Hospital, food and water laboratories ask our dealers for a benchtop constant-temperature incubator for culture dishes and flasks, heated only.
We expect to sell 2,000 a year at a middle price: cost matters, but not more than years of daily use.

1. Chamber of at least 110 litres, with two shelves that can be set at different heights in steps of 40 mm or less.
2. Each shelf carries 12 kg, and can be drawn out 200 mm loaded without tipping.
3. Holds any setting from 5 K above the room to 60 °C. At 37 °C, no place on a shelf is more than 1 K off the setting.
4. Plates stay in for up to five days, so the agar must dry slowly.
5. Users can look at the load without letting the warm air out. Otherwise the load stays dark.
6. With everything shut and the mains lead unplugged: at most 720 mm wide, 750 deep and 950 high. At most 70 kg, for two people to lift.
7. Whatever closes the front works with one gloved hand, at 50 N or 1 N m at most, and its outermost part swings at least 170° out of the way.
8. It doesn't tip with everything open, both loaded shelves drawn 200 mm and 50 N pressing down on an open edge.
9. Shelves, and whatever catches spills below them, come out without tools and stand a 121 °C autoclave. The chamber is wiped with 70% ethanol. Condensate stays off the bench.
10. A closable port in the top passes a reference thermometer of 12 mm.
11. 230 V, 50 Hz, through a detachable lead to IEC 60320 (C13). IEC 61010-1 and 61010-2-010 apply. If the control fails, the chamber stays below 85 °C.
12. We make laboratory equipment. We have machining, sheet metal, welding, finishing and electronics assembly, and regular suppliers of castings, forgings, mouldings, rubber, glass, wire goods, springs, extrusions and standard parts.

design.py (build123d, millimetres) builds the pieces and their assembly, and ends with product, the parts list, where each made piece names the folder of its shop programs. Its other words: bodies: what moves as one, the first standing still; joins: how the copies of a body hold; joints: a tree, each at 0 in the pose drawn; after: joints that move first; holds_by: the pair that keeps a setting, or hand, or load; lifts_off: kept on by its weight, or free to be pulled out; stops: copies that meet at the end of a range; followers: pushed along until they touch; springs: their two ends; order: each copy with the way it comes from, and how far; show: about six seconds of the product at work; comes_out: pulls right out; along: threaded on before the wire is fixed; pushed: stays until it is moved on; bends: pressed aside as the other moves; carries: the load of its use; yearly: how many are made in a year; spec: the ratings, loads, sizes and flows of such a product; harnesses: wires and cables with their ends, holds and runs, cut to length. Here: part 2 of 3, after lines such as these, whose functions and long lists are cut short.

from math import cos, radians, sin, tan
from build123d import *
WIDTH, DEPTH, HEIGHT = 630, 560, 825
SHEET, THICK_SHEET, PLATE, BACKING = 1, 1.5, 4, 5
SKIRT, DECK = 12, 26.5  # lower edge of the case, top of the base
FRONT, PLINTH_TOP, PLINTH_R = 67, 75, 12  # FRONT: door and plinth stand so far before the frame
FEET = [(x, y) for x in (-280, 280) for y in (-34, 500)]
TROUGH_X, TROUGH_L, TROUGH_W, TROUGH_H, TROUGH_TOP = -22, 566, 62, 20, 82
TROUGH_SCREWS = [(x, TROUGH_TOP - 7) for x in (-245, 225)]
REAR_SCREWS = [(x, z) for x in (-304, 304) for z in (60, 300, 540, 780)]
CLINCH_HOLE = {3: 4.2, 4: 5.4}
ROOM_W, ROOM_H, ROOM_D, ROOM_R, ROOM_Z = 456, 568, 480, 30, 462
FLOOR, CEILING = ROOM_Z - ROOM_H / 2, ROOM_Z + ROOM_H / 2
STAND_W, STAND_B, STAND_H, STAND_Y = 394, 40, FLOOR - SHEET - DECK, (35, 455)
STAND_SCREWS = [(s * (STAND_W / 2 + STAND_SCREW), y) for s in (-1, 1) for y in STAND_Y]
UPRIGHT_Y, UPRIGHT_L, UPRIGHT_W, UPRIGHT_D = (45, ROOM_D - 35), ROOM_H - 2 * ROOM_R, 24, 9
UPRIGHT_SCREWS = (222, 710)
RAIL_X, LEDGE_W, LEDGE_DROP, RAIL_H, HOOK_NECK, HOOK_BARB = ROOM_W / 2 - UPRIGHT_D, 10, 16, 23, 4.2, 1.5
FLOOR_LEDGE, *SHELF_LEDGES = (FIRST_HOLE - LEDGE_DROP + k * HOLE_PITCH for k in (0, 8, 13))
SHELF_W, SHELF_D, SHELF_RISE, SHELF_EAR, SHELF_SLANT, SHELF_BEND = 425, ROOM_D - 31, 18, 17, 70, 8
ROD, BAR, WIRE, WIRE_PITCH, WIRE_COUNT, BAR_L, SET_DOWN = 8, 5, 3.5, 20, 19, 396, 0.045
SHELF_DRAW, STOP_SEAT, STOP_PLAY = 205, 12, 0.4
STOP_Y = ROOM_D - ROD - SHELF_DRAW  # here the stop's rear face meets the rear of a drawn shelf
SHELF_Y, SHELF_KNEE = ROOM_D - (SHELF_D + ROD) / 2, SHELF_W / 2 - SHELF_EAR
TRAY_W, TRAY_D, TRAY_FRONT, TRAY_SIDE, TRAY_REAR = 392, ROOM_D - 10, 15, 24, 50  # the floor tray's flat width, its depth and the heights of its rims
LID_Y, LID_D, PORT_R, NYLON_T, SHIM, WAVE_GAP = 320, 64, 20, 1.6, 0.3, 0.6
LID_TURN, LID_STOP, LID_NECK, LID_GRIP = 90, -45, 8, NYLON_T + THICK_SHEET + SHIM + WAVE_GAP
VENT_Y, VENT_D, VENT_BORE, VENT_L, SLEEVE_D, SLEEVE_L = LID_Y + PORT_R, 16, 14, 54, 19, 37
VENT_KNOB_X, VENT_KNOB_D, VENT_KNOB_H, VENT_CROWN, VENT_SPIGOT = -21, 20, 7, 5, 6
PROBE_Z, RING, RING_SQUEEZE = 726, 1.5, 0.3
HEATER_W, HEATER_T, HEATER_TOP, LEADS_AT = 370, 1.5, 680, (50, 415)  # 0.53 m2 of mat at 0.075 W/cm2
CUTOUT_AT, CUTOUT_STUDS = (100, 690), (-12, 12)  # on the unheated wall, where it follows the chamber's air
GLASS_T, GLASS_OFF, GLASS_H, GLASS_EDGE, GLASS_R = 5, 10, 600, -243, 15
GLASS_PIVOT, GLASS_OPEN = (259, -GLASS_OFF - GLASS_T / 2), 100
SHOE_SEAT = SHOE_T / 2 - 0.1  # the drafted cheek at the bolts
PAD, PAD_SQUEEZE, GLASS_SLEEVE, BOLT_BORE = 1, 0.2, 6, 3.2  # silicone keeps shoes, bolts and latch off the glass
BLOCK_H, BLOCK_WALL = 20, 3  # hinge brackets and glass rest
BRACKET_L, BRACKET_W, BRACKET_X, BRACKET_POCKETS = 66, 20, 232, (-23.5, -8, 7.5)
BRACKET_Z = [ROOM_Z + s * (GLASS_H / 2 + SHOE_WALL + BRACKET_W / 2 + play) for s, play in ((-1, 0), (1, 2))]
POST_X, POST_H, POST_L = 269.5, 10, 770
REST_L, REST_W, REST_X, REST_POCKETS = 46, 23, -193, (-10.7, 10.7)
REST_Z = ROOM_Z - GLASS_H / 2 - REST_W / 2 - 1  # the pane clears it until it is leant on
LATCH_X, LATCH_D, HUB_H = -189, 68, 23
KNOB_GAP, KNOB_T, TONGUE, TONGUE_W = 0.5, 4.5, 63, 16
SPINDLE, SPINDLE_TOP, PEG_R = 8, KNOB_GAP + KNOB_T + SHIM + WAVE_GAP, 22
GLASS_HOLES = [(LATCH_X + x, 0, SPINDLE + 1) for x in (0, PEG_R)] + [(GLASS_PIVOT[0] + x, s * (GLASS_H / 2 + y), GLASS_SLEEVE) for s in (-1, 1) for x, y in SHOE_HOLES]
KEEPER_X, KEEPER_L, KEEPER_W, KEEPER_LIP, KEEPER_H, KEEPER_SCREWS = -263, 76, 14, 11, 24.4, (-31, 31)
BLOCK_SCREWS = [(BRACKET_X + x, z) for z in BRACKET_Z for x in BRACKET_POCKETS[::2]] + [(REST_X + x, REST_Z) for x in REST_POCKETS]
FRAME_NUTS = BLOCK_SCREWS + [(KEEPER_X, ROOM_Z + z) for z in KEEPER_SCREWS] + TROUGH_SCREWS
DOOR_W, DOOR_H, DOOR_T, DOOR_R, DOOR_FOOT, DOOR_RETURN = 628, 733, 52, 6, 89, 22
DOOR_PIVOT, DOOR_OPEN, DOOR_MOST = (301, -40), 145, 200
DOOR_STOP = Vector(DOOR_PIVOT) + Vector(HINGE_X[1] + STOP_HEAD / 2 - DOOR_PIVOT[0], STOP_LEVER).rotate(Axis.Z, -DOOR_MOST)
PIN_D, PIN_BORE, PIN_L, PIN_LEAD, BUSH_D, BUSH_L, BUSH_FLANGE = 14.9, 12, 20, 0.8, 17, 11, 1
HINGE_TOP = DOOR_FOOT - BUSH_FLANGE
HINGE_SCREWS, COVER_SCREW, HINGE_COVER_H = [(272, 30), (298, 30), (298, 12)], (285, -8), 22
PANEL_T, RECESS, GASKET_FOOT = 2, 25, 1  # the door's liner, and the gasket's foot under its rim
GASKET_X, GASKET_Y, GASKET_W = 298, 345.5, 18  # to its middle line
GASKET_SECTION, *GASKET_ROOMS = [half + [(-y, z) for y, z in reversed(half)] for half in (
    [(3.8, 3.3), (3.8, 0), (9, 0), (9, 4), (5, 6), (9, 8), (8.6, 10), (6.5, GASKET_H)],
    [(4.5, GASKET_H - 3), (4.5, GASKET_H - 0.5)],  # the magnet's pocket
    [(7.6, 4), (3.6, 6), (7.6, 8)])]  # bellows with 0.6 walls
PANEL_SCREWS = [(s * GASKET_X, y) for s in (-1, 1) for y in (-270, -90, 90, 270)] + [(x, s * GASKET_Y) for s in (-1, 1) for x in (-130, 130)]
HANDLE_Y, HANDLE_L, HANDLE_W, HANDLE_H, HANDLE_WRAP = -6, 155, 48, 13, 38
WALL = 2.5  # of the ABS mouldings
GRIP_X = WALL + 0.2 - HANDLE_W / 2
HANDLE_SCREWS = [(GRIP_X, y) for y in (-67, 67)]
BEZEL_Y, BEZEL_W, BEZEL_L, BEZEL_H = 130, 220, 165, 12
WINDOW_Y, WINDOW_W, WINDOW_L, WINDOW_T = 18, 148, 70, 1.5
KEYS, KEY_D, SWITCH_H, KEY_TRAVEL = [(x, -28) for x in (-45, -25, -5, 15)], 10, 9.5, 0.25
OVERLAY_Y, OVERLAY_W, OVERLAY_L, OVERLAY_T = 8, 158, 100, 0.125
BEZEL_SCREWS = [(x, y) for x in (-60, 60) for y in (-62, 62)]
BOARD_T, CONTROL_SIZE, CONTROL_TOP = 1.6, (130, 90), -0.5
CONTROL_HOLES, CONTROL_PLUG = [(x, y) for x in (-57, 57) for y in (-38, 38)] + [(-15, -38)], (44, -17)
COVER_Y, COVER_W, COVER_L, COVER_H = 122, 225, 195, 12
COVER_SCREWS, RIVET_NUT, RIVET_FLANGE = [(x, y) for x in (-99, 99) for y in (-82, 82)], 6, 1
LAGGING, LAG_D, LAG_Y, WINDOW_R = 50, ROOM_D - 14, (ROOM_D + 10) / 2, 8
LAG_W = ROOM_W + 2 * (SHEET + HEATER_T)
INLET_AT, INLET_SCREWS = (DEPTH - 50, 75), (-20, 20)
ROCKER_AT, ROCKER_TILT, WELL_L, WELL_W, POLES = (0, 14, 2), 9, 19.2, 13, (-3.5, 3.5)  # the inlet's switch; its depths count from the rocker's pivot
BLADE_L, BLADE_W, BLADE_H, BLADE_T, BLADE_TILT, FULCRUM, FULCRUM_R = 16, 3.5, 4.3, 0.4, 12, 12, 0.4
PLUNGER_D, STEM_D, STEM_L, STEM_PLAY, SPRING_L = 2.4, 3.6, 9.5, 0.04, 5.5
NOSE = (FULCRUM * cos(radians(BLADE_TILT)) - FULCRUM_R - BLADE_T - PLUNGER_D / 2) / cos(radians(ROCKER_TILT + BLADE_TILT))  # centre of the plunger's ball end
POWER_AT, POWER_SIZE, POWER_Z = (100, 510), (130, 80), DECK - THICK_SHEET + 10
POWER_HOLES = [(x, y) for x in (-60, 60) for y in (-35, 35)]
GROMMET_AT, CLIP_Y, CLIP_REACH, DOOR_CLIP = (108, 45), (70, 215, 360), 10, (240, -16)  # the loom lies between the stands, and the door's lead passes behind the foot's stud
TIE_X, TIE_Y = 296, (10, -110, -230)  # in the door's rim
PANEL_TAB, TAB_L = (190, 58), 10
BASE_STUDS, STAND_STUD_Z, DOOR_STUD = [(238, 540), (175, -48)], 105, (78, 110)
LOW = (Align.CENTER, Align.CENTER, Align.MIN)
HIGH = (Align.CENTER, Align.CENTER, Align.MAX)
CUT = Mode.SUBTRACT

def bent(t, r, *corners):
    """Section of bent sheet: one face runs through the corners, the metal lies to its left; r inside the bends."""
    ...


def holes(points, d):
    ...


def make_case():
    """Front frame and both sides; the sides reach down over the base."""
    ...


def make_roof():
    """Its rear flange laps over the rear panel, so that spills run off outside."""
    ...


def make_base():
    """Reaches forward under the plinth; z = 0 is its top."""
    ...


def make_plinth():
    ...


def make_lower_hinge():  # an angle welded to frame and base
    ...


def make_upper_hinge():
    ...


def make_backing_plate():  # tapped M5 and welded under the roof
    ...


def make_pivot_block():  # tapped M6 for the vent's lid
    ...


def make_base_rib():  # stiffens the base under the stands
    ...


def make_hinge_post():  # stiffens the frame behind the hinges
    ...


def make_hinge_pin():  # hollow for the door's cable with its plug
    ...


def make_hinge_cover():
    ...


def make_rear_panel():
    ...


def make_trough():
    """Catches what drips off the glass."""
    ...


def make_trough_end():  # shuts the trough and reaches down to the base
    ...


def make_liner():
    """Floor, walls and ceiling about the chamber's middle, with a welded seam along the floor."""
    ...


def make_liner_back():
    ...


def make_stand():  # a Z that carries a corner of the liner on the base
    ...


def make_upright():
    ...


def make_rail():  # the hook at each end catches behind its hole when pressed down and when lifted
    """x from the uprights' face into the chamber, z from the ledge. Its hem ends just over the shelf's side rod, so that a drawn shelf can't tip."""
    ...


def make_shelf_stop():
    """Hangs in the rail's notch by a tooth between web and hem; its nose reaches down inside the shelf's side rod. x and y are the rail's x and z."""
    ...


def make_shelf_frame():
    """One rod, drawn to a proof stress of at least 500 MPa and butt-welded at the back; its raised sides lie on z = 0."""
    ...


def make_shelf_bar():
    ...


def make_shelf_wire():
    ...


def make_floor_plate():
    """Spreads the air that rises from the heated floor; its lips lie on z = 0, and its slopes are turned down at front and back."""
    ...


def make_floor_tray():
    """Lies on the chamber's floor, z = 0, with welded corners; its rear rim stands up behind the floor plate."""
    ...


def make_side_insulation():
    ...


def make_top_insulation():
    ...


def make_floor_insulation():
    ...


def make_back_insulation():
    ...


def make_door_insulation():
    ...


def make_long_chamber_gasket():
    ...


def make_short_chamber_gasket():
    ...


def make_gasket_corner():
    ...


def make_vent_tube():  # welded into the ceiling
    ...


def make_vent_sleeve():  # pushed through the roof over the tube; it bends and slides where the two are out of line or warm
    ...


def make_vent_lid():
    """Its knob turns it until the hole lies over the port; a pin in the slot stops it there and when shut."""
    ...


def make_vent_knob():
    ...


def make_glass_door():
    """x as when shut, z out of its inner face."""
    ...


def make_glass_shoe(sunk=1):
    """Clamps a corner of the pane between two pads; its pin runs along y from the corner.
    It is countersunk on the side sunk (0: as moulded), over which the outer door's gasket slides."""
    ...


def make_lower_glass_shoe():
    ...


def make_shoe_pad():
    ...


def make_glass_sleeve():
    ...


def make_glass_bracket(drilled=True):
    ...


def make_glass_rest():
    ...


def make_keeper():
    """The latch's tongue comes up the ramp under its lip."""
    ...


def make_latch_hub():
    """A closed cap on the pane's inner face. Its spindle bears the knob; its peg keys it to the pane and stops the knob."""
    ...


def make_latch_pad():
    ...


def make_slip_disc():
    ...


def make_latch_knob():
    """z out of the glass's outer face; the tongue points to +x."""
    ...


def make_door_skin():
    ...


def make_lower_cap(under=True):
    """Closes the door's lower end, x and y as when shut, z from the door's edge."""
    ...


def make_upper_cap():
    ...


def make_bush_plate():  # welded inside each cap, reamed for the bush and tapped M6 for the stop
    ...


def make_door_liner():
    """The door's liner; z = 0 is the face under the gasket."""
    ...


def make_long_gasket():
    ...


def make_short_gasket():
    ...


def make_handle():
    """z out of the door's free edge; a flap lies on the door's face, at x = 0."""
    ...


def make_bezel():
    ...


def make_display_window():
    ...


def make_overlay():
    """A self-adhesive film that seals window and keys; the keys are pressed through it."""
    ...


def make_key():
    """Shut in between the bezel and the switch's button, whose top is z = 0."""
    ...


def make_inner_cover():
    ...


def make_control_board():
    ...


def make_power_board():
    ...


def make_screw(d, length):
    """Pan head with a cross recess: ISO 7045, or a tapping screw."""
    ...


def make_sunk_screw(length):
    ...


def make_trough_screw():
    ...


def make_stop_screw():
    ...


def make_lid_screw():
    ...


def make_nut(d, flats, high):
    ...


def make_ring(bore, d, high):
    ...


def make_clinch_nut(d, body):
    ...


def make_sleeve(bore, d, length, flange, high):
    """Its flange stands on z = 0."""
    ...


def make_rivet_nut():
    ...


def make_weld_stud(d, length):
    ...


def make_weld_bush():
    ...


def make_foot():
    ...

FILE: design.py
def make_heater():
    """A mat round the outside of the liner's floor and sides, about the chamber's middle; its leads leave by a patch underneath."""
    a, b, top = ROOM_W / 2 + SHEET, ROOM_H / 2 + SHEET, HEATER_TOP - ROOM_Z
    with BuildPart() as heater:
        with BuildSketch(Plane.XZ):
            add(bent(HEATER_T, ROOM_R + SHEET, (a, top), (a, -b), (-a, -b), (-a, top)))
        extrude(amount=HEATER_W / 2, both=True)
        with Locations((LEADS_AT[0], LEADS_AT[1] - LAG_Y, -b)):
            Box(40, 20, 5, align=HIGH)
    return heater.part


def make_probe():
    with BuildPart() as probe:
        Cylinder(3, 100, align=HIGH)
        Cylinder(13.157 / 2, 12, align=HIGH)  # G1/4
        add(make_nut(5, 17, 6.8))
        Cylinder(3.7, 45, align=LOW)
    return probe.part


def make_cutout():
    with BuildPart() as cutout:
        with BuildSketch(Plane.XY.offset(1)):
            SlotOverall(32, 8)
            Circle(8.5)
            add(holes([(x, 0) for x in CUTOUT_STUDS], 3.4), mode=CUT)
        extrude(amount=0.7)
        Cylinder(7.5, 11, align=LOW)
        Cylinder(1.5, 16, align=LOW)  # reset button
        with Locations((-6, 0, 10), (6, 0, 10)):
            Box(0.8, 6.3, 10, align=LOW)
    return cutout.part


INLET_TABS = {"L": (7, -15.5), "N": (-7, -15.5), "PE": (0, -11.5), "L in": (4, 10.5), "L out": (-4, 10.5), "N in": (4, 17.5), "N out": (-4, 17.5)}


def make_inlet():
    """IEC 60320 C14 with two-pole switch and a 5 x 20 fuse, T3.15 A, in its live pole."""
    ledge = (BLADE_H - BLADE_T) * cos(radians(BLADE_TILT)) - BLADE_L / 2 * sin(radians(BLADE_TILT))
    with BuildPart() as inlet:
        with BuildSketch():
            RectangleRounded(31, 51.5, 2)
            SlotOverall(50, 10)
        extrude(amount=3)
        with BuildSketch():
            RectangleRounded(27.1, 47.1, 2.3)
        extrude(amount=-24)
        with BuildSketch(Plane.XY.offset(3)):
            Polygon((-12.3, -21.8), (12.3, -21.8), (12.3, -10.2), (7.3, -5.2), (-7.3, -5.2), (-12.3, -10.2), align=None)
        extrude(amount=-16.5, mode=CUT)
        for pin, length in (("L", 12.5), ("N", 12.5), ("PE", 15.5)):
            with Locations((*INLET_TABS[pin], -14)):
                Box(2, 4, length, align=LOW)
        with Locations(*[(x, y, -24) for x, y in INLET_TABS.values()]):
            Box(0.8, 4.8, 8, align=HIGH)
        with Locations(Pos(ROCKER_AT) * Pos(0, 0, -FULCRUM)):
            with Locations((0, 0, ledge)):  # the blades land on the fixed contacts at -x, and on a rest at +x
                Box(WELL_L, WELL_W, 2 * FULCRUM, align=LOW, mode=CUT)
            Box(BLADE_L - 4, WELL_W, 2 * ledge, mode=CUT)
            with Locations(*[(0, y) for y in POLES]):  # a forked fulcrum for each blade
                Box(2 * FULCRUM_R, BLADE_W, ledge, align=HIGH)
                Cylinder(FULCRUM_R, BLADE_W, rotation=(90, 0, 0))
                with GridLocations(0, BLADE_W - 0.5, 1, 2):
                    Box(2 * FULCRUM_R, 0.5, 1, align=LOW)
        with Locations(*[(x, 0, 3) for x in INLET_SCREWS]):
            CounterSinkHole(1.7, 3.36, counter_sink_angle=90)
    return inlet.part


def make_rocker():
    with BuildPart() as rocker:
        with BuildSketch(Plane.XZ):
            Polygon((-8.8, 3.2), (-8.2, -3), (8.2, -3), (8.8, 3.2), (0, 1.8), align=None)
        extrude(amount=6.3, both=True)
        with Locations(*[(0, y) for y in POLES]):  # hollow stems for springs and plungers
            Cylinder(STEM_D / 2, STEM_L, align=HIGH)
            Cylinder(PLUNGER_D / 2 + 0.05, STEM_L, align=HIGH, mode=CUT)
    return rocker.part


def make_rocker_plunger():
    with BuildPart() as plunger:
        Cylinder(PLUNGER_D / 2, NOSE + PLUNGER_D / 2 - SPRING_L, align=HIGH)
        fillet(plunger.edges().sort_by(Axis.Z)[0], PLUNGER_D / 2)
    return plunger.part


def make_contact_blade():
    """A see-saw that snaps over as the plunger crosses its fulcrum; the cheeks of its cradle stop the rocker's stem."""
    lean = radians(ROCKER_TILT + BLADE_TILT)
    a, b = BLADE_L / 2, STEM_L * sin(lean) + STEM_D / 2 * cos(lean) - FULCRUM * sin(radians(BLADE_TILT)) + STEM_PLAY
    with BuildPart() as blade:
        with BuildSketch(Plane.XZ):
            add(bent(BLADE_T, BLADE_T, (a, BLADE_H), (b, BLADE_H), (b, FULCRUM_R + BLADE_T), (-b, FULCRUM_R + BLADE_T), (-b, BLADE_H), (-a, BLADE_H)))
        extrude(amount=BLADE_W / 2, both=True)
        with GridLocations(0, BLADE_W, 1, 2):  # notches for the fork
            Box(1.3, 1.2, BLADE_H, mode=CUT)
    return blade.part


def make_switch():
    with BuildPart() as switch:
        Box(6, 6, 3.5, align=LOW)
        with GridLocations(7, 4.5, 2, 2):
            Box(2, 0.7, 0.3, align=LOW)
        with Locations((0, 0, 3.5)):
            Cylinder(1.85, 2.1, mode=CUT)
    return switch.part


def make_switch_button():
    with BuildPart() as button:
        with Locations((0, 0, SWITCH_H)):
            Cylinder(1.75, SWITCH_H - 2.7, align=HIGH)
    return button.part


def make_grommet():
    with BuildPart() as grommet:
        with Locations((0, 0, 1), (0, 0, -SHEET - 1)):
            Cylinder(8, 2)
        fillet(grommet.edges().filter_by(GeomType.CIRCLE), 0.8)
        Cylinder(6, SHEET, align=HIGH)
        Hole(4)
    return grommet.part


def make_wave_washer():
    """Three waves, at its working height."""
    t, turns = 0.15, [radians(a) for a in range(0, 360, 10)]
    rims = [Edge.make_spline([(r * cos(a), r * sin(a), (WAVE_GAP - t) * (1 + cos(3 * a)) / 2) for a in turns], periodic=True) for r in (4.1, 7)]
    with BuildPart() as washer:
        extrude(Face.make_surface_from_curves(*rims), amount=t, dir=(0, 0, 1))
    return washer.part


def make_earth_tab():
    with BuildPart() as tab:
        Box(6.3, 8, 0.8, align=(Align.CENTER, Align.MIN, Align.MIN))
        Box(6.3, 0.8, TAB_L, align=LOW)
    return tab.part


def make_clip():
    with BuildPart() as clip:
        with BuildSketch(Plane.XZ):
            Rectangle(15, 2.4, align=Align.MIN)
            with Locations((0, 3.2)):
                Circle(3.2)
                Circle(2, mode=CUT)
        extrude(amount=5, both=True)
        with Locations((CLIP_REACH, 0)):
            Hole(2.2)
    return clip.part


def make_tie_mount():
    with BuildPart() as mount:
        Box(19, 19, 1.5, align=LOW)
        Box(8, 8, 4.5, align=LOW)
        with Locations((0, 0, 1.5)):
            Box(8, 4, 1.8, align=LOW, mode=CUT)
    return mount.part


def make_magnet(half):
    with BuildPart() as strip:
        with Locations((0, 0, GASKET_ROOMS[0][0][1])):
            Box(2 * half - 12, 9, 2.5, align=LOW)
    return strip.part


# Places
def forward(x, y, z):
    """Its z toward the user, its y up."""
    return Location((x, y, z), (90, 0, 0))


def backward(x, y, z):
    return Location((x, y, z), (90, 180, 0))


def swung(pivot, angle):
    return Pos(*pivot) * Rot(0, 0, angle) * Pos(-pivot[0], -pivot[1])


FLIP = Rot(0, 180, 0)
BACK = ROOM_D + SHEET
DOOR_SWING = swung(DOOR_PIVOT, DOOR_OPEN)
DOOR = DOOR_SWING * forward(0, -FRONT, DOOR_FOOT + DOOR_H / 2)
PANEL = DOOR * Pos(0, 0, -DOOR_T - GASKET_FOOT - PANEL_T)
BEZEL = DOOR * Pos(0, BEZEL_Y)
HANDLE = DOOR * Location((-DOOR_W / 2, HANDLE_Y, 0), (0, -90, 0))
COVER = PANEL * Pos(0, COVER_Y, RECESS) * FLIP
LONG_SIDES = [PANEL * FLIP * Rot(0, 0, a) * Pos(0, GASKET_X) for a in (90, 270)]  # hinge side, free side
SHORT_SIDES = [PANEL * FLIP * Rot(0, 0, a) * Pos(0, GASKET_Y) for a in (0, 180)]
GLASS = swung(GLASS_PIVOT, GLASS_OPEN) * forward(0, -GLASS_OFF, ROOM_Z)
SHOES = [GLASS * Location((GLASS_PIVOT[0], 0, GLASS_T / 2), (a, 0, 0)) * Pos(0, GLASS_H / 2) for a in (180, 0)]
SHOE_BOLTS = [GLASS * Pos(x, y, GLASS_T / 2) for x, y, _ in GLASS_HOLES[2:]]
LATCH = GLASS * Location((LATCH_X, 0, GLASS_T), (0, 0, -90))
UPRIGHTS = [forward(s * ROOM_W / 2, y, ROOM_Z) * Rot(0, -90 * s, 0) for s in (-1, 1) for y in UPRIGHT_Y]
SHELVES = [Pos(0, SHELF_Y, z) for z in SHELF_LEDGES]
INLET = Plane((WIDTH / 2, *INLET_AT), x_dir=(0, 1, 0), z_dir=(1, 0, 0)).location
ROCKER = INLET * Location(ROCKER_AT, (0, -ROCKER_TILT, 0))
BLADE = INLET * Pos(ROCKER_AT) * Location((0, 0, -FULCRUM), (0, BLADE_TILT, 0))
POWER = Pos(*POWER_AT, POWER_Z)
LID = Pos(0, LID_Y, HEIGHT)
MOUTH = forward(0, 0, ROOM_Z)
PROBE = backward(0, BACK + RING - RING_SQUEEZE, PROBE_Z)
CUTOUT = backward(CUTOUT_AT[0], BACK, CUTOUT_AT[1])
CLIPS = [*[Pos(GROMMET_AT[0], y, DECK) for y in CLIP_Y], Location((*DOOR_CLIP, DECK), (0, 0, -90))]
STUDS = [*[Pos(x, y, DECK) for x, y in BASE_STUDS], Location((STAND_W / 2, STAND_Y[1], STAND_STUD_Z), (0, 90, 0)), DOOR * Pos(*DOOR_STUD, -SHEET) * FLIP]

if __name__ == "__main__":
    m3_nut, m4_nut, m4_clinch, wave_washer = make_nut(3, 5.5, 2.4), make_nut(4, 7, 3.2), make_clinch_nut(4, 7.9), make_wave_washer()
    m4_screw, sheet_screw, small_screw, boss_screw = make_screw(4, 10), make_screw(4.2, 9.5), make_screw(3.5, 9.5), make_screw(2.9, 9.5)
    shim, bush = make_ring(8.1, 14, SHIM), make_sleeve(15, BUSH_D, BUSH_L, 23, BUSH_FLANGE)
    pin, wire, rail, upright = make_hinge_pin(), make_shelf_wire(), make_rail(), make_upright()
    assembly = Compound(children=[
        Location() * make_case(),  # Case-1
        Pos(0, 0, HEIGHT) * make_roof(),  # Roof-1
        Pos(0, 0, DECK) * make_base(),  # Base-1
        *[Location((0, y + s * 32, DECK - THICK_SHEET), (180, 0, 90)) * make_base_rib() for y, s in zip(STAND_Y, (1, -1))],  # Base rib
        backward(POST_X, SHEET, (HEIGHT + SKIRT) / 2) * make_hinge_post(),  # Hinge post-1
        Pos(0, 0, SKIRT) * make_plinth(),  # Plinth-1
        Pos(0, 0, HINGE_TOP) * make_lower_hinge(),  # Lower hinge-1
        Pos(0, 0, HEIGHT) * make_upper_hinge(),  # Upper hinge-1
        Pos(0, 0, HEIGHT - SHEET) * make_backing_plate(),  # Backing plate-1
        Pos(*DOOR_PIVOT, HINGE_TOP - PLATE) * pin,  # Hinge pin-1
        Pos(*DOOR_PIVOT, HINGE_TOP - PLATE + PIN_L) * make_sleeve(10.5, PIN_BORE - 0.3, PIN_L, 14, 1),  # Cable sleeve-1
        Pos(*DOOR_PIVOT, HEIGHT + PLATE) * FLIP * pin,  # Hinge pin-2
        *[Pos(x, y, HEIGHT + PLATE) * make_screw(5, 10) for x, y in HINGE_SCREWS],  # Hinge screw
        Pos(*COVER_SCREW, HEIGHT) * make_hinge_cover(),  # Hinge cover-1
        Pos(*COVER_SCREW, HEIGHT + PLATE + WALL) * make_screw(4, 6),  # Hinge cover screw-1
        *[Pos(x, y, DECK) * make_nut(8, 13, 6.5) for x, y in FEET],  # Weld nut
        *[Pos(x, y, DECK - THICK_SHEET) * make_foot() for x, y in FEET],  # Foot
        *[backward(x, SHEET, z) * m4_clinch for x, z in FRAME_NUTS],  # Clinch nut
        LID * Pos(0, 0, -SHEET) * make_pivot_block(),  # Pivot block-1
        forward(0, DEPTH + SHEET, 0) * make_rear_panel(),  # Rear panel-1
        forward(PANEL_TAB[0], DEPTH, PANEL_TAB[1]) * make_earth_tab(),  # Earth tab-1
        *[backward(x, DEPTH + SHEET, z) * sheet_screw for x, z in REAR_SCREWS],  # Rear screw
        Pos(TROUGH_X, -TROUGH_W / 2, TROUGH_TOP - TROUGH_H) * make_trough(),  # Trough-1
        *[Plane.YZ.offset(TROUGH_X + x).location * Pos(-TROUGH_W / 2, DECK) * make_trough_end() for x in (-TROUGH_L / 2 - SHEET, TROUGH_L / 2)],  # Trough end
        *[forward(x, -SHEET, z) * make_trough_screw() for x, z in TROUGH_SCREWS],  # Trough screw
        Pos(0, 0, ROOM_Z) * make_liner(),  # Liner-1
        forward(0, BACK, ROOM_Z) * make_liner_back(),  # Liner back-1
        *[Location((s * STAND_W / 2, y, DECK), (0, 0, 90 - 90 * s)) * make_stand() for s in (-1, 1) for y in STAND_Y],  # Stand
        *[Pos(x, y, DECK - THICK_SHEET) * FLIP * sheet_screw for x, y in STAND_SCREWS],  # Stand screw
        *[place * upright for place in UPRIGHTS],  # Upright
        *[place * Pos(0, z - ROOM_Z) * make_weld_bush() for place in UPRIGHTS for z in UPRIGHT_SCREWS],  # Weld bush
        *[place * Pos(0, z - ROOM_Z, UPRIGHT_D) * make_screw(4, 6) for place in UPRIGHTS for z in UPRIGHT_SCREWS],  # Upright screw
        *[Location((s * RAIL_X, sum(UPRIGHT_Y) / 2, z), (0, 0, 90 + 90 * s)) * rail for z in (FLOOR_LEDGE, *SHELF_LEDGES) for s in (-1, 1)],  # Rail
        *[forward(-RAIL_X, STOP_Y, z) * make_shelf_stop() for z in SHELF_LEDGES],  # Shelf stop
        Pos(0, ROOM_D - TRAY_D / 2, FLOOR) * make_floor_tray(),  # Floor tray-1
        Pos(0, SHELF_Y, FLOOR_LEDGE) * make_floor_plate(),  # Floor plate-1
        *[shelf * make_shelf_frame() for shelf in SHELVES],  # Shelf frame
        *[shelf * forward((k - (WIRE_COUNT - 1) / 2) * WIRE_PITCH, 0, SET_DOWN - SHELF_RISE - WIRE / 2) * wire for shelf in SHELVES for k in range(WIRE_COUNT)],  # Shelf wire
        *[shelf * Location((0, s * SHELF_D / 2, 2 * SET_DOWN - SHELF_RISE - WIRE - BAR / 2), (0, 90, 0)) * make_shelf_bar() for shelf in SHELVES for s in (-1, 1)],  # Shelf bar
        *[forward(s * LAG_W / 2, LAG_Y, ROOM_Z) * Rot(0, 90 * s, 0) * make_side_insulation() for s in (-1, 1)],  # Side insulation
        Pos(0, LAG_Y, CEILING + SHEET) * make_top_insulation(),  # Top insulation-1
        Pos(0, LAG_Y, FLOOR - SHEET - HEATER_T - LAGGING) * make_floor_insulation(),  # Floor insulation-1
        backward(0, BACK, ROOM_Z) * make_back_insulation(),  # Back insulation-1
        *[MOUTH * Rot(0, 0, a) * Pos(0, ROOM_W / 2) * make_long_chamber_gasket() for a in (90, 270)],  # Long chamber gasket
        *[MOUTH * Rot(0, 0, a) * Pos(0, ROOM_H / 2) * make_short_chamber_gasket() for a in (0, 180)],  # Short chamber gasket
        *[MOUTH * Pos(i * (ROOM_W / 2 - ROOM_R), k * (ROOM_H / 2 - ROOM_R)) * Rot(0, 0, a) * make_gasket_corner() for i, k, a in ((1, 1, 0), (-1, 1, 90), (-1, -1, 180), (1, -1, 270))],  # Gasket corner
        Pos(0, VENT_Y, CEILING) * make_vent_tube(),  # Vent tube-1
        Pos(0, VENT_Y, HEIGHT) * make_vent_sleeve(),  # Vent sleeve-1
        LID * Rot(0, 0, LID_STOP) * Pos(PORT_R, 0) * make_weld_stud(3, 6),  # Stop pin-1
        LID * make_ring(8.4, 16, NYLON_T),  # Nylon washer-1
        LID * Pos(0, 0, NYLON_T) * make_vent_lid(),  # Vent lid-1
        LID * Pos(VENT_KNOB_X, 0, NYLON_T + THICK_SHEET) * make_vent_knob(),  # Vent knob-1
        LID * Pos(0, 0, NYLON_T + THICK_SHEET) * wave_washer,  # Wave washer-1
        LID * Pos(0, 0, LID_GRIP - SHIM) * shim,  # Shim-1
        LID * make_lid_screw(),  # Lid screw-1
        Pos(0, LAG_Y, ROOM_Z) * make_heater(),  # Heater-1
        backward(0, BACK, PROBE_Z) * make_ring(13.5, 18, RING),  # Sealing ring-1
        PROBE * make_probe(),  # Probe-1
        forward(0, ROOM_D, PROBE_Z) * make_nut(13.157, 19, 6),  # Probe nut-1
        CUTOUT * make_cutout(),  # Cut-out-1
        *[CUTOUT * Pos(x, 0) * make_weld_stud(3, 6) for x in CUTOUT_STUDS],  # Cut-out stud
        *[CUTOUT * Pos(x, 0, 1.7) * m3_nut for x in CUTOUT_STUDS],  # Small nut
        INLET * make_inlet(),  # Inlet-1
        ROCKER * make_rocker(),  # Rocker-1
        *[ROCKER * Pos(0, y, -SPRING_L) * make_ring(1.7, 2.3, SPRING_L) for y in POLES],  # Rocker spring
        *[ROCKER * Pos(0, y, -SPRING_L) * make_rocker_plunger() for y in POLES],  # Rocker plunger
        *[BLADE * Pos(0, y) * make_contact_blade() for y in POLES],  # Contact blade
        *[INLET * Pos(x, 0, 3) * make_sunk_screw(10) for x in INLET_SCREWS],  # Inlet screw
        *[INLET * Pos(x, 0, -SHEET) * FLIP * m3_nut for x in INLET_SCREWS],  # Small nut
        *[POWER * Pos(x, y, -10) * make_ring(3, CLINCH_HOLE[3], 10) for x, y in POWER_HOLES],  # Standoff
        POWER * make_power_board(),  # Power board-1
        *[POWER * Pos(x, y, BOARD_T) * make_screw(3, 6) for x, y in POWER_HOLES],  # Board screw
        *[stud * make_weld_stud(4, 12) for stud in STUDS],  # Earth stud
        *[stud * Pos(0, 0, 1.8) * make_ring(4.3, 8, 0.5) for stud in STUDS],  # Lock washer
        *[stud * Pos(0, 0, 2.3) * m4_nut for stud in STUDS],  # Earth nut
        forward(GROMMET_AT[0], 0, GROMMET_AT[1]) * make_grommet(),  # Grommet-1
        *[clip * make_clip() for clip in CLIPS],  # Cable clip
        *[clip * Pos(CLIP_REACH, 0, 2.4) * sheet_screw for clip in CLIPS],  # Clip screw
        *[forward(BRACKET_X, 0, z) * make_glass_bracket() for z in BRACKET_Z],  # Glass bracket
        forward(REST_X, 0, REST_Z) * make_glass_rest(),  # Glass rest-1
        *[forward(x, -BLOCK_WALL, z) * m4_screw for x, z in BLOCK_SCREWS],  # Frame screw
        forward(KEEPER_X, 0, ROOM_Z) * make_keeper(),  # Keeper-1
        *[forward(KEEPER_X, -KEEPER_H, ROOM_Z + z) * make_screw(4, 30) for z in KEEPER_SCREWS],  # Keeper screw
        GLASS * make_glass_door(),  # Glass door-1
        SHOES[0] * make_lower_glass_shoe(),  # Lower glass shoe-1
        SHOES[1] * make_glass_shoe(),  # Glass shoe-1
        *[shoe * Pos(0, 0, z) * make_shoe_pad() for z in (GLASS_T / 2, -GLASS_T / 2 - PAD) for shoe in SHOES],  # Shoe pad
        *[bolt * Pos(0, 0, -GLASS_T / 2) * make_glass_sleeve() for bolt in SHOE_BOLTS],  # Glass sleeve
        *[bolt * Pos(0, 0, SHOE_SEAT) * make_sunk_screw(18) for bolt in SHOE_BOLTS],  # Shoe screw
        *[bolt * FLIP * Pos(0, 0, SHOE_SEAT) * make_nut(3, 5.5, 4) for bolt in SHOE_BOLTS],  # Shoe nut
        LATCH * Location((0, 0, -GLASS_T - PAD), (180, 0, 0)) * make_latch_hub(),  # Latch hub-1
        LATCH * Pos(0, 0, -GLASS_T - PAD) * make_latch_pad(),  # Latch pad-1
        LATCH * make_slip_disc(),  # Slip disc-1
        LATCH * make_latch_knob(),  # Latch knob-1
        LATCH * Pos(0, 0, KNOB_GAP + KNOB_T) * shim,  # Shim-2
        LATCH * Pos(0, 0, SPINDLE_TOP - WAVE_GAP) * wave_washer,  # Wave washer-2
        LATCH * Pos(0, 0, SPINDLE_TOP) * make_ring(5.3, 15, 1),  # Latch washer-1
        LATCH * Pos(0, 0, SPINDLE_TOP + 1) * sheet_screw,  # Latch screw-1
        DOOR * make_door_skin(),  # Door skin-1
        DOOR_SWING * Pos(0, 0, DOOR_FOOT) * make_lower_cap(),  # Lower cap-1
        DOOR_SWING * Pos(0, 0, DOOR_FOOT + DOOR_H) * make_upper_cap(),  # Upper cap-1
        *[DOOR_SWING * Pos(0, 0, DOOR_FOOT + z) * make_bush_plate() for z in (THICK_SHEET, DOOR_H - THICK_SHEET - PLATE)],  # Bush plate
        Pos(*DOOR_PIVOT, DOOR_FOOT) * FLIP * bush,  # Bush-1
        Pos(*DOOR_PIVOT, DOOR_FOOT + DOOR_H) * bush,  # Bush-2
        DOOR_SWING * Pos(DOOR_STOP + (0, 0, DOOR_FOOT)) * FLIP * make_stop_screw(),  # Stop screw-1
        HANDLE * make_handle(),  # Handle-1
        *[HANDLE * Pos(x, y, -SHEET) * FLIP * small_screw for x, y in HANDLE_SCREWS],  # Handle screw
        BEZEL * make_bezel(),  # Bezel-1
        BEZEL * Pos(0, WINDOW_Y, BEZEL_H - WINDOW_T) * make_display_window(),  # Display window-1
        BEZEL * Pos(0, OVERLAY_Y, BEZEL_H) * make_overlay(),  # Overlay-1
        *[BEZEL * Pos(x, y, -SHEET) * FLIP * boss_screw for x, y in BEZEL_SCREWS],  # Bezel screw
        BEZEL * Pos(0, 0, CONTROL_TOP - BOARD_T) * make_control_board(),  # Control board-1
        *[BEZEL * Pos(x, y, CONTROL_TOP - BOARD_T) * FLIP * boss_screw for x, y in CONTROL_HOLES],  # Control screw
        *[BEZEL * Pos(x, y, CONTROL_TOP) * make_switch() for x, y in KEYS],  # Switch
        *[BEZEL * Pos(x, y, CONTROL_TOP) * make_switch_button() for x, y in KEYS],  # Switch button
        *[BEZEL * Pos(x, y, CONTROL_TOP + SWITCH_H) * make_key() for x, y in KEYS],  # Key
        *[DOOR * Pos(TIE_X, y, -SHEET) * FLIP * make_tie_mount() for y in TIE_Y],  # Tie mount
        DOOR * Pos(0, 0, -SHEET - RECESS) * make_door_insulation(),  # Door insulation-1
        PANEL * make_door_liner(),  # Door liner-1
        *[PANEL * Pos(x, y) * FLIP * small_screw for x, y in PANEL_SCREWS],  # Liner screw
        *[side * make_long_gasket() for side in LONG_SIDES],  # Long gasket
        *[side * make_short_gasket() for side in SHORT_SIDES],  # Short gasket
        *[side * make_magnet(GASKET_Y) for side in LONG_SIDES],  # Long magnet
        *[side * make_magnet(GASKET_X) for side in SHORT_SIDES],  # Short magnet
        *[COVER * Pos(x, y) * make_rivet_nut() for x, y in COVER_SCREWS],  # Rivet nut
        COVER * make_inner_cover(),  # Inner cover-1
        *[COVER * Pos(x, y, COVER_H) * make_screw(4, 25) for x, y in COVER_SCREWS],  # Cover screw
    ])


def copies(name, last, first=1):
    return [f"{name}-{k}" for k in range(first, last + 1)]


def made(material, finish, *names, **more):
    return {name: {"folder": name.lower().replace(" ", "_"), "material": material, "finish": finish, **more} for name in names}


def bought(code, *names, **more):
    return {name: {"bought": code, **more} for name in names}


def thread(male, d, pitch, start, end, x=0, y=0):
    return {"male": male, "d": d, "pitch": pitch, "from": [x, y, start], "to": [x, y, end]}


def at(place, *point):
    return list((place * Pos(*point)).position)


def way(place, *direction):
    return list(Vector(at(place, *direction)) - place.position)


def put(what, come_from, travel):
    return {"put": what if isinstance(what, list) else [what], "from": come_from, "travel": travel}


def tabs(**pins):
    places = {pin: at(INLET, *INLET_TABS[tab], -32) for pin, tab in pins.items()}
    return {"on": "Inlet-1", "by": "spade 4.8", "at": [sum(v) / len(v) for v in zip(*places.values())], "out": LEFT, "pins": places}


def ring(k, out):
    return {"on": f"Earth stud-{k}", "by": "ring M4", "at": at(STUDS[k - 1], 0, 0, 1), "out": out, "row": way(STUDS[k - 1], 0, 0, 1)}


def taped(on, place, along):
    return {"by": "tape", "on": on, "at": place, "along": along}


def act(name, joint, grip, place, by, *curve):
    return {"act": name, "joint": joint, "from": curve[0][0], "to": curve[-1][0], "grip": grip, "at": place, "hold": "Case-1", "by": by, "curve": curve, "source": "worked"}


def joined(kind, piece, *others):
    return [[other, piece, kind] for other in others]


UP, DOWN, LEFT, RIGHT, AHEAD, BEHIND = [0, 0, 1], [0, 0, -1], [-1, 0, 0], [1, 0, 0], [0, -1, 0], [0, 1, 0]
OUTSIDE, INSIDE, OFF_GLASS, ON_GLASS = way(DOOR, 0, 0, 1), way(DOOR, 0, 0, -1), way(GLASS, 0, 0, 1), way(GLASS, 0, 0, -1)
PAINT, WHITE, GREY, DARK, STEEL = "#dedce1 paint", "#e2e0e6 plastic", "#6d6d82 plastic", "#34343f plastic", "stainless steel"
GASKETS = ["Long gasket-1", "Short gasket-1", "Long gasket-2", "Short gasket-2"]
MAGNETS = [name.replace("gasket", "magnet") for name in GASKETS]
GASKET_PLACES = [LONG_SIDES[0], SHORT_SIDES[0], LONG_SIDES[1], SHORT_SIDES[1]]
SHELF_PARTS = [(f"Shelf frame-{k}", copies("Shelf wire", k * WIRE_COUNT, (k - 1) * WIRE_COUNT + 1), copies("Shelf bar", 2 * k, 2 * k - 1)) for k in (1, 2)]
CORNERS, SEALS = copies("Gasket corner", 4), [f"{size} chamber gasket-{k}" for k in (1, 2) for size in ("Short", "Long")]
ON_SEAL, ON_PIN = [["Glass door-1", seal] for seal in SEALS], ["Lower glass shoe-1", "Glass bracket-1"]
SHUT = {"glass": -GLASS_OPEN}
FLOOR_PLATE_OUT = SHELF_D - 10
LIVE, NEUTRAL, EARTH, AMPS = "0.75 mm2 brown silicone", "0.75 mm2 blue silicone", "0.75 mm2 green-yellow silicone", 1.8
DOOR_COLOURS, TO_HINGE, HUNG = ["white", "black", "red", "orange", "yellow", "grey"], way(DOOR, 1, 0, 0), {"after": "Hinge cover screw-1"}
CHAMBER_IN, ON_BACK, UNDER = {"after": "Stand screw-1"}, BACK + LAGGING + 2.5, FLOOR - SHEET - HEATER_T - LAGGING - 2.5
PULL, KNOB, KNOB_MIDDLE = at(HANDLE, GRIP_X, 0, HANDLE_H), at(LATCH, 24, 0, 7), at(LATCH, 0, 0, 7)
INLET_UNIT = "IEC appliance inlet with switch and fuse, C14, 10 A, screwed, two-pole rocker 3 N (coils: wire 0.3, free length 7.5, 1.3 N/mm)"
SPRINGS, PLUNGERS, BLADES = (copies(name, len(POLES)) for name in ("Rocker spring", "Rocker plunger", "Contact blade"))
ON_BLADE = [list(pair) for pair in zip(PLUNGERS, BLADES)]

product = {
    "name": "Benchtop constant-temperature incubator",
    "yearly": 2000,
    "pieces": {
        **made("steel DC01", PAINT, "Case", "Roof", "Base", "Base rib", "Hinge post", "Plinth", "Rear panel", "Door skin", "Lower cap", "Upper cap"),
        **made("mild steel S235", PAINT, "Lower hinge"),
        **made("mild steel S235", PAINT, "Backing plate", threads=[thread(False, 5, 0.8, 0, -BACKING, x, y) for x, y in HINGE_SCREWS]),
        **made("mild steel S235", PAINT, "Pivot block", threads=[thread(False, 6, 1, 0, -BACKING)]),
        **made("mild steel S235", PAINT, "Bush plate", threads=[thread(False, 6, 1, 0, PLATE, DOOR_STOP.X, DOOR_STOP.Y)]),
        **made("stainless steel 304", "chrome", "Liner", "Liner back", "Upright", "Rail", "Floor plate", "Floor tray", "Trough", "Trough end", "Shelf frame", "Shelf wire", "Shelf bar"),  # mirror sheet and polished wire, not plated
        **made("stainless steel 304", STEEL, "Stand", "Hinge pin", "Vent tube", "Vent lid", "Shelf stop"),

        **made("stainless steel 304", STEEL, "Upper hinge", threads=[thread(False, 4, 0.7, 0, PLATE, *COVER_SCREW)]),
        **made("brass C360", "nickel", "Vent knob"),
        **made("foam", "#e6d9a0 plastic", "Side insulation", "Top insulation", "Floor insulation", "Back insulation", "Door insulation"),  # rigid polyisocyanurate board
        **made("silicone", "#3a343c rubber", "Long chamber gasket", "Short chamber gasket", "Gasket corner", "Vent sleeve", "Shoe pad", "Glass sleeve", "Latch pad"),
        **made("PET", "clear", "Slip disc", "Overlay", flexible=True),
        **made("TPE", "#45445a rubber", "Long gasket", "Short gasket"),
        **made("soda-lime glass", "clear", "Glass door"),
        **made("zinc", "#30303a paint", "Glass bracket"),
        **made("PA6-GF30", DARK, "Glass shoe", "Lower glass shoe", "Glass rest", "Keeper"),
        **made("PA6-GF30", GREY, "Latch hub", "Latch knob"),
        **made("ABS", GREY, "Handle", "Bezel", "Key", "Hinge cover"),
        **made("ABS", WHITE, "Door liner", "Inner cover"),
        **made("acrylic", "#140a0c plastic", "Display window"),
        **made("FR4", "green", "Control board", "Power board"),
        **bought("ISO7045 M5x10", "Hinge screw"),
        **bought("ISO7045 M4x6", "Hinge cover screw"),
        **bought("ISO4017 M4x6", "Trough screw", finish=STEEL, material="stainless steel"),
        **bought("ISO4762 M6x8", "Stop screw"),
        **bought("ISO7045 M4x10", "Frame screw"),
        **bought("ISO10642 M3x18", "Shoe screw", finish=STEEL, material="stainless steel"),
        **bought("ISO7045 M4x30", "Keeper screw"),
        **bought("ISO7045 M3x6", "Board screw"),
        **bought("ISO10642 M3x10", "Inlet screw"),
        **bought("TAPPING 4.2x9.5", "Rear screw", "Stand screw", "Clip screw", "Latch screw"),
        **bought("TAPPING 3.5x9.5", "Handle screw", "Liner screw"),
        **bought("ISO7045 M4x25", "Cover screw", finish=PAINT),
        **bought("TAPPING 2.9x9.5", "Bezel screw", "Control screw"),
        **bought("ISO4032 M3", "Small nut"),
        **bought("ISO4032 M4", "Earth nut"),
        **bought("ISO10511 M3", "Shoe nut", finish=STEEL, material="stainless steel"),
        **bought("ISO7045 M4x6", "Upright screw", finish=STEEL, material="stainless steel"),
        **bought("CLINCH M4", "Clinch nut"),
        **bought("STANDOFF M3x10", "Standoff"),
        **bought("NYLON M8", "Nylon washer"),
        **bought("large or penny washer ISO7093 M5, 15 x 1, zinc steel", "Latch washer", material="mild steel", finish="zinc steel", grams=1.2),
        **bought("weld nut DIN 929 M8", "Weld nut", material="mild steel S235", finish=PAINT, grams=5, threads=[thread(False, 8, 1.25, 0, 6.5)]),
        **bought("blind rivet nut M4, flat head, sheet 0.5-3, steel", "Rivet nut", material="zinc steel", finish="zinc steel", grams=1.4, threads=[thread(False, 4, 0.7, -5.5, -10)]),
        **bought("wave spring washer 8 x 14 x 0.15, for 8 mm shaft, 25 N, stainless", "Wave washer", material="stainless spring steel 301", finish=STEEL, grams=0.12, flexible=True),
        **bought("shim ring DIN 988 8 x 14 x 0.3", "Shim", material="stainless steel 304", finish=STEEL, grams=0.25),
        **bought("slotted shoulder screw DIN 923 M6 x 4", "Lid screw", material="stainless steel 304", finish=STEEL, grams=6.5, threads=[thread(True, 6, 1, 0, -9)]),
        **bought("flanged plain bush 15 x 17 x 12, flange 23, plastic", "Bush", material="filled pa6 with solid lubricant", finish="dark grey plastic", grams=1.2),
        **bought("flat sealing ring 13.5 x 18 x 1.5, silicone, for G1/4", "Sealing ring", material="silicone", finish="#b5482a rubber", grams=0.2),
        **bought("weld tab 6.3 x 0.8, angled", "Earth tab", material="mild steel S235", finish="tin", grams=0.7),
        **bought("serrated lock washer DIN 6798 A M4", "Lock washer", material="spring steel", finish="zinc steel", grams=0.2),
        **bought("flanged nylon sleeve 10.5 x 11.7 x 20", "Cable sleeve", material="pa6", finish=WHITE, grams=0.55),
        **bought("weld stud M4 x 12, ISO 13918 PT", "Earth stud", material="stainless steel 304", finish=STEEL, grams=1, threads=[thread(True, 4, 0.7, 2, 12)]),
        **bought("tapped weld bush M4, 6 x 8, ISO 13918 IT", "Weld bush", material="stainless steel 304", finish=STEEL, grams=1.4, threads=[thread(False, 4, 0.7, 8, 2)]),
        **bought("weld stud M3 x 6, ISO 13918 PT", "Cut-out stud", material="stainless steel 304", finish=STEEL, grams=0.35, threads=[thread(True, 3, 0.5, 1.5, 6)]),
        **bought("weld pin 3 x 6, ISO 13918 UT", "Stop pin", material="stainless steel 304", finish=STEEL, grams=0.4),
        **bought("lock nut G1/4, stainless", "Probe nut", material="stainless steel 304", finish=STEEL, grams=8, threads=[thread(False, 13.157, 1.337, 0, 6)]),
        **bought("rubber foot with stud 40 x 25, M8 x 23, 72 kg", "Foot", material="rubber", finish="black rubber", grams=55, threads=[thread(True, 8, 1.25, 0, 23)]),
        **bought("rubber grommet for a 12 mm hole, 12 x 8, 1 mm panel", "Grommet", material="rubber", finish="black rubber", grams=0.9, flexible=True),
        **bought("nylon P-clip 4 mm, 10 wide, M4, black", "Cable clip", material="pa6", finish="black plastic", grams=0.6, flexible=True),
        **bought("self-adhesive cable tie mount 19 x 19", "Tie mount", material="pa6", finish=WHITE, grams=0.7),
        **bought("flexible ferrite magnet strip 9 x 2.5, cut to length", "Long magnet", "Short magnet", material="ferrite magnet", finish="black rubber", grams=53),
        **bought("silicone heating mat 230 V 400 W, 370 x 1440, self-adhesive, with 10k thermistor and 110 C thermostat", "Heater", material="silicone", finish="#b5482a rubber", grams=1100),
        **bought("temperature probe Pt100, class A, 6 x 100, G1/4, four-wire cable, 400 C", "Probe", material="stainless steel", finish=STEEL, grams=51, threads=[thread(True, 13.157, 1.337, 0, -12)]),
        **bought("bimetal thermal cut-out 75 C, manual reset, normally closed, 250 V 10 A, flanged", "Cut-out", material="phenolic", finish="black plastic", grams=6),
        **bought(INLET_UNIT, "Inlet", material="pa6", finish="black plastic", grams=28),
        **bought(INLET_UNIT, "Rocker", material="pc", finish="red plastic", grams=1.5),
        **bought(INLET_UNIT, "Rocker spring", material="spring steel", finish=STEEL, grams=0.035),
        **bought(INLET_UNIT, "Rocker plunger", material="pom", finish=WHITE, grams=0.04),
        **bought(INLET_UNIT, "Contact blade", material="brass", finish="silver", grams=0.25),
        **bought("tactile switch 6 x 6 x 9.5, surface mount, 2.6 N", "Switch", material="pa6", finish="black plastic", grams=0.25),
        **bought("tactile switch 6 x 6 x 9.5, surface mount, 2.6 N", "Switch button", material="pom", finish="grey plastic", grams=0.1),
    },
    "bodies": {
        "cabinet": ["Case-1"],
        "door": ["Door skin-1", "Lower cap-1", "Upper cap-1", *copies("Bush plate", 2), "Bush-1", "Bush-2", "Stop screw-1", "Handle-1", *copies("Handle screw", 2), "Bezel-1", "Display window-1", "Overlay-1",
                 *copies("Bezel screw", 4), "Control board-1", *copies("Control screw", len(CONTROL_HOLES)), *copies("Switch", 4), "Earth stud-4", "Lock washer-4", "Earth nut-4", *copies("Tie mount", 3), "Door insulation-1", "Door liner-1",
                 *copies("Liner screw", len(PANEL_SCREWS)), *GASKETS, *MAGNETS, *copies("Rivet nut", 4), "Inner cover-1", *copies("Cover screw", 4)],
        "glass": ["Glass door-1", "Glass shoe-1", "Lower glass shoe-1", *copies("Shoe pad", 4), *copies("Glass sleeve", 4), *copies("Shoe screw", 4), *copies("Shoe nut", 4),
                  "Latch hub-1", "Latch pad-1", "Slip disc-1", "Wave washer-2", "Latch washer-1", "Latch screw-1"],
        "latch": ["Latch knob-1", "Shim-2"],
        **{name: [frame, *wires, *bars] for name, (frame, wires, bars) in zip(("lower shelf", "upper shelf"), SHELF_PARTS)},
        "floor plate": ["Floor plate-1"],
        "vent": ["Vent lid-1", "Vent knob-1"],
        "rocker": ["Rocker-1", *SPRINGS],
        **{f"{name} {k}": [copy] for name, pair in (("plunger", PLUNGERS), ("blade", BLADES)) for k, copy in enumerate(pair, 1)},
        **{f"key {k}": [f"Key-{k}", f"Switch button-{k}"] for k in range(1, 5)},
    },
    "joins": [
        *joined("weld", "Case-1", "Hinge post-1", "Roof-1", "Base-1", "Lower hinge-1"),  # spot and stitch welds
        *joined("weld", "Base-1", *copies("Base rib", 2), "Plinth-1", "Lower hinge-1", *copies("Weld nut", 4), "Earth stud-1", "Earth stud-2"),
        *joined("weld", "Roof-1", "Backing plate-1", "Pivot block-1", "Stop pin-1"), ["Hinge pin-1", "Lower hinge-1", "weld"], ["Hinge pin-2", "Upper hinge-1", "weld"],  # the pins at their flush ends
        *joined("press", "Case-1", *copies("Clinch nut", 10)), *joined("press", "Base-1", *copies("Standoff", 4)),  # clinched: the sheet flows into their grooves
        *joined("weld", "Liner-1", "Liner back-1", "Vent tube-1", *copies("Weld bush", 8), *copies("Stand", 4)),  # back and tube watertight by TIG, bushes by the stud gun, stands by spots
        *joined("weld", "Trough-1", *copies("Trough end", 2)), ["Earth tab-1", "Rear panel-1", "weld"], ["Vent knob-1", "Vent lid-1", "solder"],
        *joined("weld", "Liner back-1", *copies("Cut-out stud", 2)), ["Earth stud-3", "Stand-4", "weld"], ["Vent sleeve-1", "Vent tube-1", "press"],
        *joined("clamp", "Liner-1", *SEALS), *[[CORNERS[k], SEALS[k - side], "glue"] for k in range(4) for side in (0, 1)],  # spliced hot with raw silicone
        *joined("glue", "Liner-1", "Heater-1", "Top insulation-1"),
        *[[side, slab, "glue"] for side in copies("Side insulation", 2) for slab in ("Top insulation-1", "Floor insulation-1")],  # a jacket that backs the mat
        ["Back insulation-1", "Liner back-1", "glue"],
        *[[f"Rail-{k}", f"Upright-{u}", "rests"] for k in range(1, 7) for u in ((1, 2) if k % 2 else (3, 4))],
        ["Floor tray-1", "Liner-1", "rests"], ["Shelf stop-1", "Rail-3", "rests"], ["Shelf stop-2", "Rail-5", "rests"],
        *[[wire, rod, "weld"] for frame, wires, bars in SHELF_PARTS for wire in wires for rod in (frame, *bars)],  # resistance welds at the crossings
        ["Bush plate-1", "Lower cap-1", "weld"], ["Bush plate-2", "Upper cap-1", "weld"], *[[f"Bush-{k}", f"Bush plate-{k}", "press"] for k in (1, 2)],
        *joined("weld", "Door skin-1", "Lower cap-1", "Upper cap-1", "Earth stud-4"),
        *joined("glue", "Bezel-1", "Display window-1", "Overlay-1"), *joined("glue", "Door skin-1", "Door insulation-1", *copies("Tie mount", 3)),
        *joined("solder", "Control board-1", *copies("Switch", 4)),
        *joined("crimp", "Door liner-1", *copies("Rivet nut", 4)), ["Cable sleeve-1", "Hinge pin-1", "rests"],
        *[[GASKETS[k - 1], GASKETS[k], "weld"] for k in range(4)],  # mitres welded hot
        *[[magnet, gasket, "press"] for magnet, gasket in zip(MAGNETS, GASKETS)],  # slid into the pocket and shut in by the mitres
    ],
    "joints": [
        {"name": "glass", "type": "hinge", "on": "cabinet", "moves": "glass", "at": [*GLASS_PIVOT, ROOM_Z], "axis": UP, "range": [-GLASS_OPEN, 1], "holds_by": "hand"},  # it follows the outer door if that opens further
        {"name": "latch", "type": "hinge", "on": "glass", "moves": "latch", "at": at(LATCH, 0, 0, 0), "axis": ON_GLASS, "range": [0, 90], "after": SHUT, "holds_by": ["Wave washer-2", "Shim-2"]},
        {"name": "door", "type": "hinge", "on": "cabinet", "moves": "door", "at": [*DOOR_PIVOT, ROOM_Z], "axis": UP, "range": [-DOOR_OPEN, DOOR_MOST - DOOR_OPEN], "after": {**SHUT, "latch": 90}, "holds_by": "hand"},  # when shut, its magnets hold it
        *[{"name": name, "type": "slide", "on": "cabinet", "moves": name, "at": [0, SHELF_Y, z], "axis": AHEAD, "range": [0, out], "comes_out": name == "floor plate", "lifts_off": name == "floor plate"}
          for name, z, out in zip(("floor plate", "lower shelf", "upper shelf"), (FLOOR_LEDGE, *SHELF_LEDGES), (FLOOR_PLATE_OUT, SHELF_DRAW, SHELF_DRAW))],  # a shelf comes out once its stop is lifted off
        {"name": "vent", "type": "hinge", "on": "cabinet", "moves": "vent", "at": at(LID, 0, 0, NYLON_T), "axis": UP, "range": [0, LID_TURN], "holds_by": ["Wave washer-1", "Vent lid-1"]},
        {"name": "mains", "type": "hinge", "on": "cabinet", "moves": "rocker", "at": at(ROCKER, 0, 0, 0), "axis": UP, "range": [0, 2 * ROCKER_TILT], "holds_by": ON_BLADE[0]},
        *[{"name": f"plunger {k}", "type": "slide", "on": "rocker", "moves": f"plunger {k}", "at": at(ROCKER, 0, y, -NOSE), "axis": way(ROCKER, 0, 0, 1), "range": [0, 0.6]} for k, y in enumerate(POLES, 1)],
        *[{"name": f"blade {k}", "type": "hinge", "on": "cabinet", "moves": f"blade {k}", "at": at(BLADE, 0, y, 0), "axis": DOWN, "range": [0, 2 * BLADE_TILT]} for k, y in enumerate(POLES, 1)],
        *[{"name": f"key {k}", "type": "slide", "on": "door", "moves": f"key {k}", "at": at(BEZEL, x, y, CONTROL_TOP + SWITCH_H), "axis": INSIDE, "range": [0, KEY_TRAVEL]} for k, (x, y) in enumerate(KEYS, 1)],
    ],
    "stops": [
        {"joint": "glass", "at": -GLASS_OPEN, "between": ["Glass door-1", "Long chamber gasket-1"]},
        {"joint": "glass", "at": 1, "between": ["Glass door-1", "Long gasket-1"]},
        *[{"joint": "latch", "at": angle, "between": ["Latch knob-1", "Latch hub-1"]} for angle in (0, 90)],
        {"joint": "door", "at": -DOOR_OPEN, "between": ["Long gasket-2", "Case-1"]},
        {"joint": "door", "at": DOOR_MOST - DOOR_OPEN, "between": ["Stop screw-1", "Lower hinge-1"]},
        *[{"joint": "vent", "at": angle, "between": ["Vent lid-1", "Stop pin-1"]} for angle in (0, LID_TURN)],
        *[{"joint": f"blade {k}", "at": angle, "between": [blade, "Inlet-1"]} for k, blade in enumerate(BLADES, 1) for angle in (0, 2 * BLADE_TILT)],
        {"joint": "floor plate", "at": 0, "between": ["Floor plate-1", "Floor tray-1"]},
        {"joint": "lower shelf", "at": 0, "between": ["Shelf frame-1", "Liner back-1"]},
        {"joint": "upper shelf", "at": 0, "between": ["Shelf frame-2", "Liner back-1"]},
        *[{"joint": f"{name} shelf", "at": SHELF_DRAW, "between": [f"Shelf frame-{k}", f"Shelf stop-{k}"]} for k, name in enumerate(("lower", "upper"), 1)],
    ],
    "followers": [
        *[{"joint": f"blade {k}", "between": [blade, "Rocker-1"], "pushed": True} for k, blade in enumerate(BLADES, 1)],
        *[{"joint": f"plunger {k}", "between": pair, "toward": -1} for k, pair in enumerate(ON_BLADE, 1)],
    ],
    "springs": [{"copy": f"Rocker spring-{k}", "from": ["rocker", at(ROCKER, 0, y, 0)], "to": [f"plunger {k}", at(ROCKER, 0, y, -SPRING_L)]} for k, y in enumerate(POLES, 1)],
    "bends": [[seal, "Glass door-1"] for seal in SEALS + CORNERS],
    "carries": [{"on": wires, "newtons": 150} for _, wires, _ in SHELF_PARTS],
